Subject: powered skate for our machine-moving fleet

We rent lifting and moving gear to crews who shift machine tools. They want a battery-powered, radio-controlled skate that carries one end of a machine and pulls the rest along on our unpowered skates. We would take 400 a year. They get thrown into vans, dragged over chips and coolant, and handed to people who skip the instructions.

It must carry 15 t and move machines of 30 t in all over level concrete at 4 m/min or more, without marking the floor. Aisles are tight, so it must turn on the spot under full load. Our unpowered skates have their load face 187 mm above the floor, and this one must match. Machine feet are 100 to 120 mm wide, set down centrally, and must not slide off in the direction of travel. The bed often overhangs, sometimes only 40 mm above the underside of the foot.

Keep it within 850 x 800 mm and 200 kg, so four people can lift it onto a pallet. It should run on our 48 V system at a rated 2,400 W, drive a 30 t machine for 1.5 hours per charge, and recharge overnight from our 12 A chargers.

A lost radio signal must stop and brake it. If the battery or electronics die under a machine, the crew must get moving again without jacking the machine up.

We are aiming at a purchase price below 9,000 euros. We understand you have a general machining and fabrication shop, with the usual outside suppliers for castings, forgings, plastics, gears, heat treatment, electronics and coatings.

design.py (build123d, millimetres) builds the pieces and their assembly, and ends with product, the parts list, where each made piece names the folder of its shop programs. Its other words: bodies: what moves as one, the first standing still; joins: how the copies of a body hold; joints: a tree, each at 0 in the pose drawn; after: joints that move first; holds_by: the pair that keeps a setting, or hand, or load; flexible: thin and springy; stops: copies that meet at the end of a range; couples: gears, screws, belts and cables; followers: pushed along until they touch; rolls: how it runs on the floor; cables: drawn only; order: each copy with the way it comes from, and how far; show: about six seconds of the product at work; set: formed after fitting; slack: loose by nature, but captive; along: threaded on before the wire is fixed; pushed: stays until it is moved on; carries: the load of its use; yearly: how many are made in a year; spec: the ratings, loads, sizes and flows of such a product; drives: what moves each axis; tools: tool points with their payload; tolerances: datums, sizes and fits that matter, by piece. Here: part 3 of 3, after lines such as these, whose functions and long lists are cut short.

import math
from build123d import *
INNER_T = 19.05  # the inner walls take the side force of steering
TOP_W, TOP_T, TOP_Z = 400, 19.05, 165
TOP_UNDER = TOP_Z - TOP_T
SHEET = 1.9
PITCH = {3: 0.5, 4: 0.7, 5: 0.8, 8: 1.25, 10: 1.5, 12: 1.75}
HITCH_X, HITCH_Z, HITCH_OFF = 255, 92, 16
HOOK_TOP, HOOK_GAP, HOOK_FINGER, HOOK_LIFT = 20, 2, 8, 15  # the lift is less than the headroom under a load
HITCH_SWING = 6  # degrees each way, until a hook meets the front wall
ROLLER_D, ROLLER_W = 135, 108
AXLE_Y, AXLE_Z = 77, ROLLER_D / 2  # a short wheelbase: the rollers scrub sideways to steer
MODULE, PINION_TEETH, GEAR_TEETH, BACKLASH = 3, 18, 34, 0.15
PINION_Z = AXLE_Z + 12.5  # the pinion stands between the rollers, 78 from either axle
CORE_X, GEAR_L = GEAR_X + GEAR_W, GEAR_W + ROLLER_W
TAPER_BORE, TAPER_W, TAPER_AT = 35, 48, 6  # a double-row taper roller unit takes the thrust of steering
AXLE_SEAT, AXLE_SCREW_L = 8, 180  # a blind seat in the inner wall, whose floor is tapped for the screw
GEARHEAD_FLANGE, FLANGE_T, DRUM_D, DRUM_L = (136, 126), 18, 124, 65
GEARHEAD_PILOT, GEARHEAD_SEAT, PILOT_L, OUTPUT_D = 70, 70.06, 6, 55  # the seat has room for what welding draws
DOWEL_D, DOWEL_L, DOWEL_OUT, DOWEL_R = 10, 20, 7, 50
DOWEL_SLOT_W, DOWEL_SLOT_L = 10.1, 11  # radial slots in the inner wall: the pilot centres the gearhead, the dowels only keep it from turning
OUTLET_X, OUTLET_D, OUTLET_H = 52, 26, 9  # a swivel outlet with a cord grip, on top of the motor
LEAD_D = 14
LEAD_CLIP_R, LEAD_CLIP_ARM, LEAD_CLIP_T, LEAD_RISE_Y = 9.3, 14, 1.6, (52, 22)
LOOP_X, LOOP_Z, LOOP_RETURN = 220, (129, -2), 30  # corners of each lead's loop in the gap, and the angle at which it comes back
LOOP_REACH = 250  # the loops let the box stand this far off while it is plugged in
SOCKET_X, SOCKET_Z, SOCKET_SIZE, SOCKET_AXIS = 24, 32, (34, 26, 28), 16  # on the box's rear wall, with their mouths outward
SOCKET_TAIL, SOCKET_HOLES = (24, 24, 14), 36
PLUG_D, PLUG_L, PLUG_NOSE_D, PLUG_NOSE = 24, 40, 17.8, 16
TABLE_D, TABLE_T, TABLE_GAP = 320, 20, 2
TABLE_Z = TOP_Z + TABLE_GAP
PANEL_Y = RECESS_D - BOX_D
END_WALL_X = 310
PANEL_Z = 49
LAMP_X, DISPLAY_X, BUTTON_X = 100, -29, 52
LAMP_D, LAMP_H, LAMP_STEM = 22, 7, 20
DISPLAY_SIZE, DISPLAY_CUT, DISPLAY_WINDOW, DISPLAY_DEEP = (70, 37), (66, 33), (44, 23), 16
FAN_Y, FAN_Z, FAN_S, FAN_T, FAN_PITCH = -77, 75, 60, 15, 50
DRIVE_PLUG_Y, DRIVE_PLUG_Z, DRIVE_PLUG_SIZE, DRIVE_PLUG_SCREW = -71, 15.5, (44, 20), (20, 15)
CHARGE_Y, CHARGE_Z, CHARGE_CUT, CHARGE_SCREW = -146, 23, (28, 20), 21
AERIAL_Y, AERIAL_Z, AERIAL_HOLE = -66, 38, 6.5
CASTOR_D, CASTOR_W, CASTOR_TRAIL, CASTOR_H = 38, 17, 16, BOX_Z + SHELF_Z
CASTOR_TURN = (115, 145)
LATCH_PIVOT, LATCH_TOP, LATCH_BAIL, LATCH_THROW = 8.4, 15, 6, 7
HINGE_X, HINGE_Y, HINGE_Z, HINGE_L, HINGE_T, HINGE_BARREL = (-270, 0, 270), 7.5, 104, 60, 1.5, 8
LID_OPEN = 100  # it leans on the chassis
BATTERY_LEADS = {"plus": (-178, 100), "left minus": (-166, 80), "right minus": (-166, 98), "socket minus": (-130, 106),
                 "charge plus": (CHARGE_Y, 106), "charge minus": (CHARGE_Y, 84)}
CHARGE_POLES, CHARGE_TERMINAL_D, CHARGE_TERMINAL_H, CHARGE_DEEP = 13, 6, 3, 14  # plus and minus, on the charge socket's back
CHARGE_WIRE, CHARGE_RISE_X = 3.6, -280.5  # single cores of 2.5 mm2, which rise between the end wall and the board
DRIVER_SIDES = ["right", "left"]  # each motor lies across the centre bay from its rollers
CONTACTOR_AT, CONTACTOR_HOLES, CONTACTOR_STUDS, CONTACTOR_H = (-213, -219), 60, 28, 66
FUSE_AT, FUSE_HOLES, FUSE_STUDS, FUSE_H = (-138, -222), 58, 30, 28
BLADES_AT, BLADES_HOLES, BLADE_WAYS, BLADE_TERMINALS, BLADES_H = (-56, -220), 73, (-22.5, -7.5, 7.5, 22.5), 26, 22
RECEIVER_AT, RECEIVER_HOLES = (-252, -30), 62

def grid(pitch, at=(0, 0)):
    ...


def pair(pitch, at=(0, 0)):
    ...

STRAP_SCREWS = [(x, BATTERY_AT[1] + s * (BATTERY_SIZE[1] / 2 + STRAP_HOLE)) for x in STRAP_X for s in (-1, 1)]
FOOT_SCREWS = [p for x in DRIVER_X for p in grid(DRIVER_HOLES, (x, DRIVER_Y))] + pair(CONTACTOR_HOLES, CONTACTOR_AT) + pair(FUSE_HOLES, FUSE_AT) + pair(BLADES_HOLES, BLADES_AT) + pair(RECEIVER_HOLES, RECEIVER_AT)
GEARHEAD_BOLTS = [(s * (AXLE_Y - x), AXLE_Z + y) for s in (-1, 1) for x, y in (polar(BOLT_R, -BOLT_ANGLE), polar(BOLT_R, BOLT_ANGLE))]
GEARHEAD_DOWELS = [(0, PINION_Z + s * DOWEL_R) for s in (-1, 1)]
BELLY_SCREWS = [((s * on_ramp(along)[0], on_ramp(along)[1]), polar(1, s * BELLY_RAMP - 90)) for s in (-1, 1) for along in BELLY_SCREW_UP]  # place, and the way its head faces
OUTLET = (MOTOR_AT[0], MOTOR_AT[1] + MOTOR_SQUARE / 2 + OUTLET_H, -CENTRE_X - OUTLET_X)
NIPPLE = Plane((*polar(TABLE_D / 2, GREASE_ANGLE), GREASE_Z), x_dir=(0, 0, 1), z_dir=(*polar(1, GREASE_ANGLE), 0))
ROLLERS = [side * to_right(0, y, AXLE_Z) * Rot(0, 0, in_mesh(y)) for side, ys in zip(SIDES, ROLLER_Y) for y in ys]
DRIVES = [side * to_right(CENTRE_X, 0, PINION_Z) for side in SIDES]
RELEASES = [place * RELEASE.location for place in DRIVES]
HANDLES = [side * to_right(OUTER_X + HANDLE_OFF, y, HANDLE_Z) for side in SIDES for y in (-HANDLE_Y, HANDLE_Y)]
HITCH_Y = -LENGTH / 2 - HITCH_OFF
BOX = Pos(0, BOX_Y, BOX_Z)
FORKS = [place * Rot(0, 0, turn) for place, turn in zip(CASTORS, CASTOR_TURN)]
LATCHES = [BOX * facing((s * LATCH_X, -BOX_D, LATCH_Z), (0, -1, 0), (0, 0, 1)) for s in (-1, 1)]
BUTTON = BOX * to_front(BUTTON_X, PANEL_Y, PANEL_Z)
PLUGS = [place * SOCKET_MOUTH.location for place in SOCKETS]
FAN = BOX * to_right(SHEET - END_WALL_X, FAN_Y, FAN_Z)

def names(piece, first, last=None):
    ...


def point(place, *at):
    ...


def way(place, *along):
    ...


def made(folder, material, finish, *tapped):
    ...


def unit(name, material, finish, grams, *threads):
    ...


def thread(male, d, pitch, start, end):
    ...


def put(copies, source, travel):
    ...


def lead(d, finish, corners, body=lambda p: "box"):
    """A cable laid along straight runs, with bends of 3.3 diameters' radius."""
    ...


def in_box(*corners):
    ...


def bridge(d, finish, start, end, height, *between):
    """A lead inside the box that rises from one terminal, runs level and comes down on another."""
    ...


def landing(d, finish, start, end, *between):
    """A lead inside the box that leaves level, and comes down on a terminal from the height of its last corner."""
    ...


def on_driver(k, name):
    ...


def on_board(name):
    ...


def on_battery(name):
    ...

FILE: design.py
def charge_rise(terminal, outlet):
    """The corners that take a lead from a terminal of the charge socket up to the height of an outlet of the battery."""
    return [(CHARGE_RISE_X, terminal[1], z) for z in (CHARGE_Z, BATTERY_LEADS[outlet][1])]


def motor_lead(k):
    """From the outlet of a motor, through its grommet and round a service loop in the gap, to plug k."""
    (x, y, z), end = point(DRIVES[1 - k], *OUTLET), point(PLUGS[k], 0, 0, PLUG_L)
    side, corners = 2 * k - 1, [(x, y - OUTLET_D / 2, z)]
    if y > 0:  # the rear motor's lead runs forward under both ribs, and between them through the clip, over the other gearhead
        rise = list(zip(LEAD_RISE_Y, (z, TOP_UNDER - LEAD_CLIP_R)))
        corners += [(x, along, high) for along, high in rise] + [(x, -along, high) for along, high in reversed(rise)]
    back = LOOP_X - (end[2] - LOOP_Z[1]) / math.tan(math.radians(LOOP_RETURN))
    corners += [(x, end[1], z), *[(side * LOOP_X, end[1], high) for high in LOOP_Z], (side * back, *end[1:]), end]
    return lead(LEAD_D, "black rubber", corners, lambda p: "box" if (p - Vector(*end)).length < PLUG_L else "frame")


def socket_lead(k, name):
    """A core from the top of motor socket k's tail, along the rear wall and forward to its driver."""
    d, aside, z = {"U": (4.2, -8.5, 58), "V": (4.2, -3.5, 63), "W": (4.2, 1.5, 68), "halls": (5.5, 7.5, 74)}[name]
    x, y, z = (2 * k - 1) * SOCKET_X + aside, 3.5 - SOCKET_TAIL[2], z + 24 * k
    return bridge(d, "grey rubber" if name == "halls" else "black rubber", (x, y, SOCKET_Z + SOCKET_TAIL[1] / 2), on_driver(k, name), z, (on_driver(k, name)[0], y))


FUSE_OUT, FUSE_IN = [(x, y, SHEET + FUSE_H) for x, y in pair(FUSE_STUDS, FUSE_AT)]
PRECHARGE_IN, PRECHARGE_OUT, OUTLET_IN, OUTLET_OUT, CHARGE_IN, CHARGE_OUT, CONTROL_OUT, CONTROL_IN = [
    (BLADES_AT[0] + x, BLADES_AT[1] + s * BLADE_TERMINALS / 2, SHEET + BLADES_H) for x in BLADE_WAYS for s in (-1, 1)]
CONTACTOR_IN, CONTACTOR_OUT = [(x, y, SHEET + CONTACTOR_H) for x, y in pair(CONTACTOR_STUDS, CONTACTOR_AT)]
CONTACTOR_COIL = (CONTACTOR_AT[0], CONTACTOR_AT[1] + 14, SHEET + CONTACTOR_H - 10)
BUTTON_TABS = [(x, y, PANEL_Z) for x, y in pair(11, (BUTTON_X, PANEL_Y + 37))]
DRIVE_PLUG_TAILS = [(12 - END_WALL_X, y, z) for y, z in pair(19, (DRIVE_PLUG_Y, DRIVE_PLUG_Z))]
CHARGE_PLUS, CHARGE_MINUS = [(CHARGE_DEEP + CHARGE_TERMINAL_H - END_WALL_X, y, z) for y, z in pair(CHARGE_POLES, (CHARGE_Y, CHARGE_Z))]
RECEIVER_TOP = [(x, y, SHEET + 20) for x, y in pair(30, RECEIVER_AT)]

RED, GREY, BLACK, YELLOW = "#a81f1a paint", "#c6c8c4 paint", "#262422 paint", "#f0c818 paint"
S355, S235, DC01 = "structural steel S355", "mild steel S235", "steel DC01"
GEARMOTOR = ("brushless gear motor 48 V 1000 W 3000 rpm, 80 frame, Hall sensors, spring-applied brake 2 N m with monitored, detented key release; "
             "three-stage planetary gearbox 125:1 with offset input, 350 N m, 850 N m peak, hollow splined output")
ROLLER_BEARING = "sealed full-complement cylindrical roller bearing NNF5008-2LS, 40 x 68 x 38, C0 116 kN"
TAPER_BEARING = "sealed double-row taper roller bearing unit, preset, 35 x 68 x 48, C0 110 kN"
THRUST_BEARING = "needle roller thrust bearing AXK200250 with two AS washers, 200 x 250 x 7, C0 1300 kN"
KEEPER = "detent pin 6 x 30 with ring, stainless, 17 kN double shear"
CASTOR = "swivel castor, top plate 50 x 42, 38 x 17 polyurethane, 69 high, 30 kg"
LATCH = "toggle latch 62 x 32, wire bail, slotted base, stainless steel, 750 N"
HINGE = "torque hinge 60 x 37, cranked 3, 4 N m, for 3.2 rivets"
COOLING_FAN = "axial fan 60 x 60 x 15, 12 V 1.6 W, 28 m3/h"
POWER_BUTTON = "panel push button 22 mm, latching, flush, 60 V 5 A"
DISPLAY = "battery gauge display 70 x 37, snap-in, 8 to 70 V 0.2 W"
WORK_LAMP = "LED work lamp 22 mm, M10 x 1 stem, 12 V 1.5 W"
ROLLER_NAMES = ["left front roller", "left rear roller", "right front roller", "right rear roller"]
SIDE_NAMES = ["left", "right"]
X, Y, Z = (1, 0, 0), (0, 1, 0), (0, 0, 1)
BACK_X, BACK_Y, BACK_Z = (-1, 0, 0), (0, -1, 0), (0, 0, -1)
OUTWARD, INWARD = (BACK_X, X), (X, BACK_X)
CLINCH_NUTS, BOX_SCREWS, HINGE_COUNT = len(FOOT_SCREWS + STRAP_SCREWS), len(FOOT_SCREWS), len(HINGE_X)
TRAY_INSERTS = names("Clinch nut", CLINCH_NUTS) + names("Standoff", 4)


def roller_steps(k):
    out, n, away = OUTWARD[k // 2], k + 1, (-8, 8)[k % 2]
    return [{"group": ROLLER_NAMES[k], "steps": [
                {"put": [f"Roller gear-{n}"]}, put(f"Tread-{n}", out, 120), put(f"Short spacer-{n}", out, 160), put([f"Taper outer ring-{n}", f"Taper inner ring-{n}"], out, 150),
                put(f"Long spacer-{n}", out, 105), put([f"Bearing outer ring-{n}", f"Bearing inner ring-{n}"], out, 55), put(f"Circlip-{n}", out, 12)]},
            {"put": [f"@{ROLLER_NAMES[k]}"], "path": [list(out), [0, away, -1], [0, 0, -150]]},
            put(f"Axle-{n}", out, 190),  # the handle over it is swung up meanwhile
            put(f"Axle screw-{n}", out, 200)]


def drive_steps(k):
    out, n, side = OUTWARD[k], k + 1, SIDE_NAMES[k]
    return [{"group": f"{side} gearmotor", "steps": [{"put": [f"Gearhead-{n}", f"Motor-{n}", f"Motor brake-{n}", f"Brake release-{n}", f"Output shaft-{n}"]}, put(names("Dowel", 2 * n - 1, 2 * n), out, 20)]},
            {"put": [f"@{side} gearmotor"], "path": [[-7.5 * out[0], 0, 0], [0, 0, -150]]},
            {"put": names("Gearhead bolt", 4 * n - 3, 4 * n), "path": [[40 * out[0], 0, 0], [0, 0, -100]]},
            {"group": f"{side} pinion", "steps": [{"put": [f"Pinion-{n}"]}, put(f"Pinion ring-{n}", INWARD[k], 10)]},
            {"put": [f"@{side} pinion"], "path": [[65 * out[0], 0, 0], [0, 0, -120]]}]


def castors(heading, rolled):
    return {f"{side} castor {part}": angle for side, turn in zip(SIDE_NAMES, CASTOR_TURN) for part, angle in (("swivel", heading - turn), ("wheel", rolled))}


product = {
    "name": "Battery-powered machinery skate, 15 t",
    "yearly": 400,
    "pieces": {
        "Top plate": made("top_plate", S355, RED),
        "Front wall": made("front_wall", S355, RED),
        "Rear wall": made("rear_wall", S355, RED),
        "Inner wall": made("inner_wall", S355, RED),
        "Cross rib": made("cross_rib", S355, RED),
        "Outer wall": made("outer_wall", S355, RED),
        "Handle": made("handle", S235, RED),
        "Handle lug": made("handle_lug", S235, RED),
        "Hitch lug": made("hitch_lug", S235, RED),
        "Hitch pin": made("hitch_pin", S235, RED),
        "Side cover": made("side_cover", DC01, YELLOW),
        "Belly cover": made("belly_cover", DC01, RED),
        "Tread": made("tread", "rubber", "#5a5f3c plastic"),  # cross-linked polyurethane rubber (AU) of 60 Shore D, cured hot on the blasted and primed core
        "Roller gear": made("roller_gear", "case-hardening steel 16MnCr5", "blackened steel"),
        "Pinion": made("pinion", "case-hardening steel 16MnCr5", "blackened steel"),
        "Axle": made("axle", "alloy steel 42CrMo4", "blackened steel"),
        "Long spacer": made("long_spacer", S355, "steel"),
        "Short spacer": made("short_spacer", S355, "steel"),
        "Turntable": made("turntable", S355, BLACK),
        "Slide ring": made("slide_ring", "phenolic laminate", "brown plastic"),
        "Pivot": made("pivot", S355, "steel"),
        "Retainer": made("retainer", S235, "blackened steel"),
        "Stop block": made("stop_block", S355, BLACK),
        "Stop bar": made("stop_bar", S355, BLACK),
        "Tray": made("tray", DC01, GREY),
        "Box front": made("box_front", DC01, GREY),
        "Fan end wall": made("fan_end_wall", DC01, GREY),
        "Vent end wall": made("vent_end_wall", DC01, GREY),
        "Pocket cheek": made("pocket_cheek", DC01, GREY),
        "Box hook": made("box_hook", S235, GREY),
        "Hook pad": made("hook_pad", S235, GREY),
        "Lid": made("lid", DC01, GREY),
        "Battery strap": made("battery_strap", DC01, "zinc steel"),
        "Battery mat": made("battery_mat", "foam", "black"),
        "Control board": made("control_board", "FR4", "green"),

        "Gearhead": unit(GEARMOTOR, "cast steel", "dark grey paint", 9000,
                         *[{"male": False, "d": 8, "pitch": PITCH[8], "from": [x, y - PINION_Z, 0], "to": [x, y - PINION_Z, 0.5 - FLANGE_T]} for x, y in GEARHEAD_BOLTS]),
        "Motor": unit(GEARMOTOR, "aluminium A380", "black paint", 2900),
        "Motor brake": unit(GEARMOTOR, S235, "zinc steel", 700),
        "Brake release": unit(GEARMOTOR, S235, "zinc steel", 40),
        "Output shaft": unit(GEARMOTOR, "alloy steel 42CrMo4", "steel", 450),
        "Pinion ring": unit("round wire snap ring DIN 7993 B35, wire 2.5", "spring steel", "blackened spring steel", 4),
        "Taper outer ring": unit(TAPER_BEARING, "bearing steel 100Cr6", "ground steel", 400),
        "Taper inner ring": unit(TAPER_BEARING, "bearing steel 100Cr6", "ground steel", 350),
        "Bearing outer ring": unit(ROLLER_BEARING, "bearing steel 100Cr6", "ground steel", 340),
        "Bearing inner ring": unit(ROLLER_BEARING, "bearing steel 100Cr6", "ground steel", 220),
        "Circlip": unit("bore circlip DIN 472 68 x 2.5, groove 71 x 2.65", "spring steel", "blackened spring steel", 16),
        "Thrust washer": unit(THRUST_BEARING, "bearing steel 100Cr6", "ground steel", 139),
        "Thrust needles": unit(THRUST_BEARING, "bearing steel 100Cr6", "bright steel", 350),
        "Grease nipple": unit("cone-head grease nipple M8 x 1, hexagon 9", "zinc steel", "zinc steel", 4.4, thread(True, 8, 1, 0, -5.5)),
        "Keeper pin": unit(KEEPER, "stainless steel 304", "stainless steel", 10.4),
        "Keeper ring": unit(KEEPER, "stainless steel 304", "stainless steel", 1),
        "Pivot bush": unit("wrapped composite bush 40 x 44 x 12", "mild steel strip with sintered bronze and PTFE lining", "tin-plated steel", 24),
        "Battery": unit("lithium battery pack 48 V 40 Ah, with protection board (BMS) 100 A, two-pole charge port 20 A and thermistor", "aluminium 5052-H32", "#2d5fa8 plastic", 11800),
        "Motor driver": unit("brushless motor driver 48 V, 30 A, 70 A peak, Hall and enable inputs, brake, alarm and speed outputs", "aluminium 6063-T6", "black", 560),
        "Contactor": unit("DC contactor 48 V 100 A, coil 12 V 4 W", "PA6-GF30 V0", "black plastic", 300),
        "Fuse": unit("bolt-down fuse 63 A 58 V in its holder", "PA6-GF30 V0", "black plastic", 60),
        "Blade fuses": unit("four-way blade fuse block 58 V, with one link bar and fuses of 2 A, 30 A, 15 A and 3 A", "PA6-GF30 V0", "black plastic", 65),
        "Cable clip": unit("rubber-lined cable clamp DIN 3016, 14 x 12, for M5", "zinc steel", "zinc steel", 8),
        "Motor socket": unit("hybrid motor socket, angled, panel mount, keyed, 3 x 60 A and 8 signal poles, 60 V", "PA6-GF30 V0", "black plastic", 45),
        "Motor plug": unit("hybrid motor plug, latching, keyed, 3 x 60 A and 8 signal poles, 60 V, with cord grip", "PA6-GF30 V0", "black plastic", 35),
        "Receiver": unit("radio receiver 2.4 GHz, 12 V 0.6 W, serial output, and a monitored stop contact that opens on the stop button or a lost signal", "ABS", "black plastic", 55),
        "Aerial": unit("button aerial 2.4 GHz, M6 stud", "ABS", "light grey plastic", 4, thread(True, 6, 1, 0, -9)),
        "Drive socket": unit("two-pole battery connector 60 V 50 A, panel mount", "PC V0", "#b4b6b0 plastic", 45),
        "Charge socket": unit("two-pole charging socket 60 V 15 A, keyed, with sprung cap, panel mount", "PA6-GF30 V0", "black plastic", 22),
        "Display": unit(DISPLAY, "ABS", "black plastic", 22),
        "Display glass": unit(DISPLAY, "glass", "dark grey plastic", 4),
        "Lamp body": unit(WORK_LAMP, "aluminium 6061-T6", "black", 12, thread(True, 10, 1, 0, -LAMP_STEM)),
        "Lamp lens": unit(WORK_LAMP, "acrylic", "clear", 2),
        "Button body": unit(POWER_BUTTON, "stainless steel 304", "stainless steel", 29, thread(True, 22, 1, 0, -16)),
        "Button cap": unit(POWER_BUTTON, "stainless steel 304", "stainless steel", 5),
        "Button nut": unit(POWER_BUTTON, "nickel brass", "nickel", 5, thread(False, 22, 1, 0, 3)),
        "Fan frame": unit(COOLING_FAN, "PBT-GF30", "black plastic", 24),
        "Fan rotor": unit(COOLING_FAN, "PBT-GF30", "black plastic", 17),
        "Castor plate": unit(CASTOR, "zinc steel", "zinc steel", 48),
        "Castor fork": unit(CASTOR, "zinc steel", "zinc steel", 70),
        "Castor wheel": unit(CASTOR, "rubber", "#3c3e3a plastic", 22),
        "Latch base": unit(LATCH, "stainless steel 304", "stainless steel", 9),
        "Latch lever": unit(LATCH, "stainless steel 304", "stainless steel", 15),
        "Latch bail": unit(LATCH, "stainless steel 304", "stainless steel", 5),
        "Latch catch": unit("catch plate for toggle latch 62, 28 wide, stainless steel, 1000 N", "stainless steel 304", "stainless steel", 6),
        "Hinge fixed leaf": unit(HINGE, "stainless steel 304", "stainless steel", 28),
        "Hinge moving leaf": unit(HINGE, "stainless steel 304", "stainless steel", 22),
        "Wall grommet": {**unit("open rubber grommet, hole 40, bore 32, groove 12.7", "rubber", "black rubber", 12), "flexible": True},
        "Catch rivet": {**unit("blind rivet ISO 15979 3.2 x 6, steel", "mild steel", "zinc steel", 0.7), "set": True},
        "Tray hinge rivet": {**unit("blind rivet ISO 15979 3.2 x 8, steel", "mild steel", "zinc steel", 0.8), "set": True},
        "Lid hinge rivet": {**unit("blind rivet ISO 15979 3.2 x 8, steel", "mild steel", "zinc steel", 0.8), "set": True},
        # The screws of axles, gearheads, stops, retainer and covers go in with medium threadlocker
        "Cover screw": {"bought": "ISO7045 M4x10"},
        "Belly screw": {"bought": "ISO7380 M5x10"},
        "Clip screw": {"bought": "ISO7380 M5x10"},
        "Axle screw": {"bought": "ISO4762 M12x180", "finish": "blackened steel"},
        "Gearhead bolt": {"bought": "ISO4762 M8x25"},
        "Block screw": {"bought": "ISO4762 M10x25", "finish": "blackened steel"},  # class 12.9
        "Bar screw": {"bought": "ISO4762 M10x30"},  # class 12.9
        "Retainer screw": {"bought": "ISO4762 M10x20"},
        "Castor screw": {"bought": "ISO7045 M4x10"},
        "Box screw": {"bought": "ISO7045 M4x8"},
        "Strap screw": {"bought": "ISO7045 M4x6"},
        "Latch screw": {"bought": "ISO7045 M3x6"},
        "Fan screw": {"bought": "ISO7045 M3x22"},
        "Socket screw": {"bought": "ISO7045 M3x10"},
        "Board screw": {"bought": "ISO7045 M3x6"},
        "Small nut": {"bought": "ISO10511 M3"},
        "Castor nut": {"bought": "ISO10511 M4"},
        "Lamp nut": {"bought": "ISO4035 M10x1"},
        "Aerial nut": {"bought": "ISO4035 M6"},
        "Dowel": {"bought": "ISO2338 10x20"},
        "Clinch nut": {"bought": "CLINCH M4"},
        "Latch nut": {"bought": "CLINCH M3"},
        "Socket nut": {"bought": "CLINCH M3"},
        "Standoff": {"bought": "STANDOFF M3x10"},
    },
    "bodies": {
        "frame": ["Top plate-1"],
        "turntable": ["Turntable-1", "Pivot-1", "Retainer-1", "Retainer screw-1", "Stop block-1", "Stop bar-1", "Thrust washer-2", "Grease nipple-1", *names("Block screw", 3), *names("Bar screw", 2)],
        **{name: [f"{piece}-{n}" for piece in ("Tread", "Roller gear", "Circlip", "Taper outer ring", "Long spacer", "Bearing outer ring")]
           for n, name in enumerate(ROLLER_NAMES, 1)},
        **{f"{side} pinion": [f"{piece}-{n}" for piece in ("Output shaft", "Pinion", "Pinion ring")] for n, side in enumerate(SIDE_NAMES, 1)},
        **{f"handle {n}": [f"Handle-{n}"] for n in range(1, 5)},
        "box": [f"{piece}-1" for piece in ("Tray", "Box front", "Fan end wall", "Vent end wall", "Fan frame", "Drive socket", "Charge socket", "Aerial", "Aerial nut", "Display", "Display glass",
                                           "Button body", "Button nut", "Contactor", "Fuse", "Blade fuses", "Receiver", "Control board", "Battery")]
        + [copy for piece, count in (("Pocket cheek", 2), ("Box hook", 2), ("Hook pad", 2), ("Clinch nut", CLINCH_NUTS), ("Box screw", BOX_SCREWS), ("Standoff", 4), ("Board screw", 4),
                                     ("Motor socket", 2), ("Motor plug", 2), ("Battery mat", 2), ("Strap screw", 4), ("Latch nut", 4),
                                     ("Castor plate", 2), ("Castor screw", 8), ("Castor nut", 8), ("Fan screw", 4), ("Socket screw", 8), ("Small nut", 8), ("Socket nut", 4), ("Lamp body", 2), ("Lamp lens", 2), ("Lamp nut", 2),
                                     ("Motor driver", 2), ("Battery strap", 2), ("Hinge fixed leaf", HINGE_COUNT), ("Tray hinge rivet", 2 * HINGE_COUNT), ("Latch base", 2), ("Latch screw", 4)) for copy in names(piece, count)],
        "lid": ["Lid-1", *names("Hinge moving leaf", HINGE_COUNT), *names("Lid hinge rivet", 2 * HINGE_COUNT), *names("Latch catch", 2), *names("Catch rivet", 4)],
        "fan rotor": ["Fan rotor-1"],
        "power button": ["Button cap-1"],
        **{f"{side} {body}": [f"{piece}-{n}"] for n, side in enumerate(SIDE_NAMES, 1)
           for body, piece in (("brake release", "Brake release"), ("castor fork", "Castor fork"), ("castor wheel", "Castor wheel"), ("latch lever", "Latch lever"), ("latch bail", "Latch bail"))},
    },
    "joins": [
        # MIG fillet welds on the chassis and the turntable. Two mandrels hold the axle seats of all four walls in line meanwhile
        *[["Top plate-1", other, "weld"] for other in ("Front wall-1", "Rear wall-1", "Inner wall-1", "Inner wall-2")],
        *[[end, side, "weld"] for end in ("Front wall-1", "Rear wall-1") for side in names("Inner wall", 2) + names("Outer wall", 2)],
        *[[rib, other, "weld"] for rib in names("Cross rib", 2) for other in ("Top plate-1", *names("Inner wall", 2))],
        *[[f"Handle lug-{k + 1}", f"Outer wall-{k // 4 + 1}", "weld"] for k in range(8)],
        *[[f"Hitch lug-{k + 1}", other, "weld"] for k in range(4) for other in ("Front wall-1", f"Hitch pin-{k // 2 + 1}")],
        ["Pivot-1", "Turntable-1", "weld"],
        # TIG stitch welds on the box
        *[["Tray-1", other, "weld"] for other in ("Box front-1", "Fan end wall-1", "Vent end wall-1", *names("Pocket cheek", 2), *names("Hook pad", 2))],
        *[[f"Box hook-{n}", f"Hook pad-{n}", "weld"] for n in (1, 2)],
        *[["Box front-1", other, "weld"] for other in ("Fan end wall-1", "Vent end wall-1")],
        ["Pivot bush-1", "Top plate-1", "press"],
        *[[f"Tread-{n}", f"Roller gear-{n}", "overmould"] for n in range(1, 5)],
        *[[f"{piece}-{n}", f"Roller gear-{n}", "press"] for piece in ("Taper outer ring", "Bearing outer ring") for n in range(1, 5)],
        *[[f"Circlip-{n}", f"Roller gear-{n}", "snap"] for n in range(1, 5)],
        *[[f"Dowel-{k + 1}", f"Gearhead-{k // 2 + 1}", "press"] for k in range(4)],
        *[[f"Pinion ring-{n}", f"{piece}-{n}", "snap"] for piece in ("Pinion", "Output shaft") for n in (1, 2)],
        *[[f"Keeper pin-{n}", f"Hitch lug-{n + 1}", "snap"] for n in (1, 2)],
        *[[f"Motor plug-{n}", f"Motor socket-{n}", "snap"] for n in (1, 2)],
        *[[copy, "Tray-1", "press"] for copy in TRAY_INSERTS + names("Socket nut", 4)],
        *[[copy, "Box front-1", "press"] for copy in names("Latch nut", 4)],
        *[[copy, "Front wall-1", "snap"] for copy in names("Wall grommet", 2)],
        ["Display-1", "Box front-1", "snap"],
        *[[copy, "Tray-1", "glue"] for copy in names("Battery mat", 2)],  # self-adhesive
    ],
    "joints": [
        *[{"name": name, "type": "hinge", "on": "frame", "moves": name, "at": point(place, 0, 0, CORE_X + ROLLER_W / 2), "axis": X} for name, place in zip(ROLLER_NAMES, ROLLERS)],
        *[{"name": f"{side} pinion", "type": "hinge", "on": "frame", "moves": f"{side} pinion", "at": point(place), "axis": X} for side, place in zip(SIDE_NAMES, DRIVES)],
        *[{"name": f"{side} brake release", "type": "hinge", "on": "frame", "moves": f"{side} brake release", "at": point(place), "axis": way(place, *Z), "range": [0, 90],
           "holds_by": [f"Motor brake-{n}", f"Brake release-{n}"]} for n, (side, place) in enumerate(zip(SIDE_NAMES, RELEASES), 1)],
        {"name": "turntable", "type": "hinge", "on": "frame", "moves": "turntable", "at": [0, 0, TOP_Z], "axis": Z},
        *[{"name": f"handle {n}", "type": "hinge", "on": "frame", "moves": f"handle {n}", "at": point(place), "axis": way(place, -1, 0, 0), "slack": True} for n, place in enumerate(HANDLES, 1)],
        {"name": "box pitch", "type": "hinge", "on": "frame", "moves": "box", "at": [0, HITCH_Y, HITCH_Z], "axis": BACK_X,
         "range": [0, HITCH_SWING]},
        {"name": "lid", "type": "hinge", "on": "box", "moves": "lid", "at": point(BOX, 0, HINGE_Y, HINGE_Z), "axis": BACK_X, "range": [0, LID_OPEN],
         "after": {f"{side} latch {part}": angle for side in SIDE_NAMES for part, angle in (("lever", 60), ("bail", 90))}, "holds_by": ["Hinge fixed leaf-1", "Hinge moving leaf-1"]},
        {"name": "fan rotor", "type": "hinge", "on": "box", "moves": "fan rotor", "at": point(FAN), "axis": X},
        {"name": "power button", "type": "slide", "on": "box", "moves": "power button", "at": point(BUTTON), "axis": Y, "range": [0, 3]},
        *[joint for side, fork, latch in zip(SIDE_NAMES, FORKS, LATCHES) for joint in (
            {"name": f"{side} castor swivel", "type": "hinge", "on": "box", "moves": f"{side} castor fork", "at": point(fork), "axis": Z},
            {"name": f"{side} castor wheel", "type": "hinge", "on": f"{side} castor fork", "moves": f"{side} castor wheel", "at": point(fork, -CASTOR_TRAIL, 0, CASTOR_D / 2 - CASTOR_H), "axis": way(fork, 0, 1, 0)},
            {"name": f"{side} latch lever", "type": "hinge", "on": "box", "moves": f"{side} latch lever", "at": point(latch, 0, 0, LATCH_PIVOT), "axis": way(latch, 0, 1, 0), "range": [0, 90], "holds_by": "hand"},
            {"name": f"{side} latch bail", "type": "hinge", "on": f"{side} latch lever", "moves": f"{side} latch bail", "at": point(latch, -LATCH_THROW, 0, LATCH_PIVOT), "axis": way(latch, 0, -1, 0), "range": [0, 90], "holds_by": "hand"})],
    ],
    "followers": [{"joint": f"{side} latch bail", "between": [f"Latch bail-{n}", f"Latch catch-{n}"], "pushed": True} for n, side in enumerate(SIDE_NAMES, 1)],
    "stops": [{"joint": "lid", "at": 0, "between": ["Lid-1", "Fan end wall-1"]}, {"joint": "lid", "at": LID_OPEN, "between": ["Lid-1", "Front wall-1"]},
              {"joint": "box pitch", "at": HITCH_SWING, "between": ["Box hook-1", "Front wall-1"]}],
    "couples": [couple for k, side in enumerate(SIDE_NAMES) for couple in (
        {"follows": f"{side} pinion", "drive": f"{side} front roller", "ratio": -GEAR_TEETH / PINION_TEETH, "between": [f"Pinion-{k + 1}", f"Roller gear-{2 * k + 1}"]},
        {"follows": f"{side} rear roller", "drive": f"{side} pinion", "ratio": -PINION_TEETH / GEAR_TEETH, "between": [f"Roller gear-{2 * k + 2}", f"Pinion-{k + 1}"]})],
    # 3.18 N m x 125 x 34 / 18 at 85 % gives 640 N m a side, and 1500 at the drivers' limit of 59 A; 3000 rpm gives 76 degrees a second, 5.4 m/min.
    # To turn on the spot with 15 t, a side needs 74.4 kN x 67.5 mm x (friction x 77 / 265 + 0.02): 830 N m at a friction of 0.5, 1270 at 0.8, for the 10 s of a quarter turn.
    # Both gears are case hardened, for 1500 N/mm2 on the flanks. Before load factors they bear 1260 in that turn, 1360 at the peak, and 1930 if one roller takes it all; 2400 dents them.
    # The teeth run open, and are greased from above with the side covers off.
    "drives": [{"joint": f"{side} front roller", "by": [f"Gearhead-{n}", f"Output shaft-{n}"], "rated": 640, "peak": 1500, "speed": 76, "brake": True} for n, side in enumerate(SIDE_NAMES, 1)],
    "rolls": {"along": BACK_Y, "wheels": [[name, f"Tread-{n}"] for n, name in enumerate(ROLLER_NAMES, 1)]},
    "tools": [{"on": "Turntable-1", "at": [0, 0, TABLE_Z + TABLE_T], "payload_kg": 15000}],
    "carries": [{"on": ["Turntable-1"], "newtons": 147000}],

    # Rails:
    #   48 V, 50 A (80 A peak; the drivers give peak torque at half speed): battery, 63 A fuse, contactor, in 10 mm2; from there in 6 mm2 to each driver
    #   48 V, 30 A: contactor, in 6 mm2 to the 30 A blade fuse, drive socket, with a pair of 4 mm2 of its own
    #   48 V, 0.8 A for half a second: control board, 2 A blade fuse, link bar, contactor's output; this 0.5 mm2 lead charges the drivers and reads their rail
    #   48 V, 0.3 A: 63 A fuse, in 6 mm2 to the 3 A blade fuse, power button, control board (2 A fuse) and display; for half a second 0.8 A more, which charges the drivers through 68 ohms
    #   12 V, 0.9 A: the board's converter, for the coils of contactor and relay, fan, lamps and receiver; 5 V, 20 mA: its controller
    #   54.6 V, 12 A: the charge socket's plus, 15 A blade fuse, the pack's charge plus, in red 2.5 mm2;
    #     back from the charge minus (C-) of the pack's protection board to the socket's minus, in black 2.5 mm2
    # Each motor, its Hall sensors, its brake and the release's switch: one hybrid lead of 3 x 4 + 2 x 0.75 + 6 x 0.25 mm2 to a plug at the box, and from the socket to its driver.
    # Each driver: the board, by a 7-core lead for speed, way, run, enable, alarm and speed pulses. An alarm or a lagging side stops both.
    # Fan, each lamp and the contactor's coil: a switched output of the board. Receiver: the board's serial input, and the aerial by coax.
    # Two-pole leads to the board are keyed by their series: JST VH for the 48 V supply, PH for the 48 V display, XH for the 12 V fan and lamps.
    # Stop: the receiver's stop contact feeds the contactor's coil and both enables, with no software between; the power button cuts them too.
    # The drivers go dead and the springs close both brakes. The board reads the drivers' rail, and won't start on a welded contactor.
    # A dead box comes off under the load without tools: pull both keeper pins, lift it off its hitch, draw it out on its leads' loops, and unplug it there.
    # Another box takes its place, or a 6 mm key releases both brakes and the skate is towed. A released brake keeps its driver from starting.
    "cables": [
        landing(6.5, "red rubber", on_battery("plus"), FUSE_IN, (-80, *BATTERY_LEADS["plus"])),
        bridge(6.5, "red rubber", FUSE_OUT, CONTACTOR_IN, 112),
        *[bridge(5, "red rubber", CONTACTOR_OUT, on_driver(k, "plus"), 88) for k in (0, 1)],
        *[landing(5, "black rubber", on_battery(f"{side} minus"), on_driver(k, "minus")) for k, side in enumerate(DRIVER_SIDES)],
        bridge(5, "red rubber", CONTACTOR_OUT, OUTLET_IN, 88, (-160, -236)),
        landing(4.2, "red rubber", DRIVE_PLUG_TAILS[0], OUTLET_OUT, (-282, *DRIVE_PLUG_TAILS[0][1:]), (-282, DRIVE_PLUG_TAILS[0][1], 92), (-200, -140, 92), (-100, -145, 92)),
        lead(4.2, "black rubber", in_box(DRIVE_PLUG_TAILS[1], (-282, *DRIVE_PLUG_TAILS[1][1:]), (-282, DRIVE_PLUG_TAILS[1][1], BATTERY_LEADS["socket minus"][1]),
                                         (-80, *BATTERY_LEADS["socket minus"]), on_battery("socket minus"))),
        landing(CHARGE_WIRE, "red rubber", CHARGE_PLUS, CHARGE_IN, *charge_rise(CHARGE_PLUS, "charge plus")),
        landing(CHARGE_WIRE, "red rubber", on_battery("charge plus"), CHARGE_OUT, (-58, *BATTERY_LEADS["charge plus"])),
        lead(CHARGE_WIRE, "black rubber", in_box(CHARGE_MINUS, *charge_rise(CHARGE_MINUS, "charge minus"), (-80, *BATTERY_LEADS["charge minus"]), on_battery("charge minus"))),
        bridge(5, "red rubber", FUSE_OUT, CONTROL_IN, 56, (-125, -232), (-92, -220), (-55, -220)),
        landing(2, "red rubber", BUTTON_TABS[0], CONTROL_OUT, (BUTTON_TABS[0][0], -213, PANEL_Z), (10, -226, 40)),
        landing(2, "red rubber", BUTTON_TABS[1], on_board("supply"), (BUTTON_TABS[1][0], -204, PANEL_Z), (-170, -194, 56), (-205, -186, 56)),
        bridge(2, "black rubber", on_driver(0, "minus"), on_board("supply"), 60, (-170, -156)),
        bridge(3, "grey rubber", CONTACTOR_COIL, on_board("contactor"), 68),
        bridge(2, "red rubber", PRECHARGE_OUT, on_board("contactor"), 38, (-90, -198), (-212, -196)),
        *[bridge(4.5, "grey rubber", on_driver(k, "command"), on_board(f"{side} driver"), 60 + 24 * k) for k, side in enumerate(DRIVER_SIDES)],
        bridge(3.5, "grey rubber", RECEIVER_TOP[1], on_board("receiver"), 44),
        landing(1.8, "black rubber", (9 - END_WALL_X, AERIAL_Y, AERIAL_Z), RECEIVER_TOP[0], (-290, AERIAL_Y, AERIAL_Z), (-290, -45, AERIAL_Z)),
        landing(2.4, "black rubber", (SHEET + FAN_T - END_WALL_X, FAN_Y - 28.5, FAN_Z - 14), on_board("fan"), (-284, FAN_Y - 28.5, FAN_Z - 14)),
        *[landing(2.4, "black rubber", (x, PANEL_Y + back, PANEL_Z), on_board(name), (x, turn, PANEL_Z), (x - 30, turn, high), (-175, -198, high), (-250, -186, high))
          for name, x, back, turn, high in (("left lamp", -LAMP_X, LAMP_STEM, -204, 76), ("right lamp", LAMP_X, LAMP_STEM, -208, 80), ("display", DISPLAY_X, DISPLAY_DEEP, -226, 72))],
        *[socket_lead(k, name) for k in (0, 1) for name in ("U", "V", "W", "halls")],
        motor_lead(0), motor_lead(1),
    ],
    "order": [
        {"put": ["Top plate-1"]}, put(names("Cross rib", 2), BACK_Z, 30), put("Front wall-1", BACK_Y, 30),
        {"put": names("Inner wall", 2) + names("Outer wall", 2), "path": [[0, 12, 0], [0, 0, -170]]}, put("Rear wall-1", Y, 30),
        *[step for k, out in enumerate(OUTWARD) for step in (put(names("Handle", 2 * k + 1, 2 * k + 2), out, 30), put(names("Handle lug", 4 * k + 1, 4 * k + 4), out, 30))],
        put(names("Hitch lug", 4), BACK_Y, 20), put("Hitch pin-1", BACK_X, 60), put("Hitch pin-2", X, 60),
        put("Pivot bush-1", Z, 30), put(names("Wall grommet", 2), BACK_Y, 25),
        {"group": "turntable", "steps": [{"put": ["Turntable-1"]}, put("Pivot-1", BACK_Z, 20), put(["Stop block-1", "Stop bar-1"], Z, 20), put(names("Block screw", 3), Z, 50), put(names("Bar screw", 2), BACK_Z, 40),
                                         put("Grease nipple-1", way(NIPPLE.location, *Z), 15)]},
        put([*names("Thrust washer", 2), "Thrust needles-1"], Z, 20), put("Slide ring-1", Z, 20), put("@turntable", Z, 40), put("Retainer-1", BACK_Z, 150), put("Retainer screw-1", BACK_Z, 150),
        *drive_steps(0), put("Cable clip-1", BACK_Z, 150), put("Clip screw-1", BACK_Z, 150), *drive_steps(1),
        *[step for k in range(4) for step in roller_steps(k)],
        put("Belly cover-1", BACK_Z, 140), *[put(names("Belly screw", 2 * k + 1, 2 * k + 2), (0, *out), 20) for k, (_, out) in enumerate(BELLY_SCREWS)],
        put(names("Side cover", 2), Z, 20), put(names("Cover screw", 8), Z, 20),
        {"group": "lid", "steps": [{"put": ["Lid-1"]}, put(names("Latch catch", 2), BACK_Y, 20), put(names("Catch rivet", 4), BACK_Y, 20)]},
        {"group": "box front", "steps": [{"put": ["Box front-1"]}, put(names("Latch nut", 4), Y, 10)]},
        {"group": "box", "steps": [
            {"put": ["Tray-1"]}, put(TRAY_INSERTS, BACK_Z, 20), put(names("Socket nut", 4), BACK_Y, 10), put(names("Pocket cheek", 2), BACK_Z, 40), put(["Fan end wall-1", "Vent end wall-1"], Z, 130),
            put("@box front", Z, 130), put(names("Hook pad", 2), Y, 20), put(names("Box hook", 2), Y, 20),
            *[put([f"Castor plate-{n}", f"Castor fork-{n}", f"Castor wheel-{n}"], BACK_Z, 40) for n in (1, 2)], put(names("Castor screw", 8), Z, 20),
            *[{"put": [f"Castor nut-{k}", f"Castor nut-{k + 4}"], "path": [[0, 0, -7], [x, y, 0], [0, 0, -70]]} for k, (x, y) in enumerate(grid((28, 22)), 1)],
            put(["Fan frame-1", "Fan rotor-1"], X, 30), put(["Drive socket-1", "Charge socket-1", "Aerial-1"], BACK_X, 35), put(names("Fan screw", 4) + names("Socket screw", 4), BACK_X, 30),
            {"put": names("Small nut", 8) + ["Aerial nut-1"], "path": [[30, 0, 0], [0, 0, 130]]},
            put(names("Motor socket", 2), Y, 20), put(names("Socket screw", 5, 8), Y, 30),
            put(["Display-1", "Display glass-1"], BACK_Y, 30), *[put([f"Lamp body-{n}", f"Lamp lens-{n}"], BACK_Y, 35) for n in (1, 2)], put(["Button body-1", "Button cap-1"], BACK_Y, 50),
            put(names("Lamp nut", 2) + ["Button nut-1"], Y, 40),
            put([*names("Motor driver", 2), "Contactor-1", "Fuse-1", "Blade fuses-1", "Receiver-1", "Control board-1"], Z, 130), put(names("Box screw", BOX_SCREWS) + names("Board screw", 4), Z, 20),
            put(names("Battery mat", 2), Z, 130), put("Battery-1", Z, 130), put(names("Battery strap", 2), Z, 130), put(names("Strap screw", 4), Z, 20),
            put("@lid", Z, 70), *[put([f"Hinge fixed leaf-{n}", f"Hinge moving leaf-{n}"], Y, 20) for n in range(1, HINGE_COUNT + 1)],
            put(names("Tray hinge rivet", 2 * HINGE_COUNT) + names("Lid hinge rivet", 2 * HINGE_COUNT), Y, 20),
            *[{"put": [f"Latch base-{n}", f"Latch lever-{n}", f"Latch bail-{n}"], "path": [[0, 0, 5], [0, -30, 0]]} for n in (1, 2)], put(names("Latch screw", 4), BACK_Y, 30),
            *[put(f"Motor plug-{k + 1}", out, 25) for k, out in enumerate(OUTWARD)]]},  # while the box stands in front of the chassis
        {"put": ["@box"], "path": [[0, 0, HOOK_LIFT], [0, -LOOP_REACH, 0]]},
        *[put([f"Keeper pin-{k + 1}", f"Keeper ring-{k + 1}"], out, 100) for k, out in enumerate(OUTWARD)],
    ],
    "show": [{"move": {"roll": -250, **castors(90, 750)}, "seconds": 2.4},
             {"move": {"turntable": 180, **castors(270, 750)}, "seconds": 2},
             {"move": {"roll": 0, **castors(270, 1500)}, "seconds": 2.4}],
    # The flanks of the dowel slots are held to the gearhead's face, its seat and an axle seat.
    "tolerances": {"Inner wall": {"datums": [[AXLE_Y, PINION_Z + DOWEL_R, INNER_T], [GEARHEAD_SEAT / 2, PINION_Z, INNER_T / 2], [AXLE_Y + TAPER_BORE / 2, AXLE_Z, AXLE_SEAT / 2]],
                                  "features": [{"at": [x, y, INNER_T - DOWEL_OUT / 2], "place": 0.02} for at in GEARHEAD_DOWELS for x, y in pair(DOWEL_SLOT_W, at)]}},
    "spec": {"grams": 150000, "volts": 48, "watts": 2400},
}
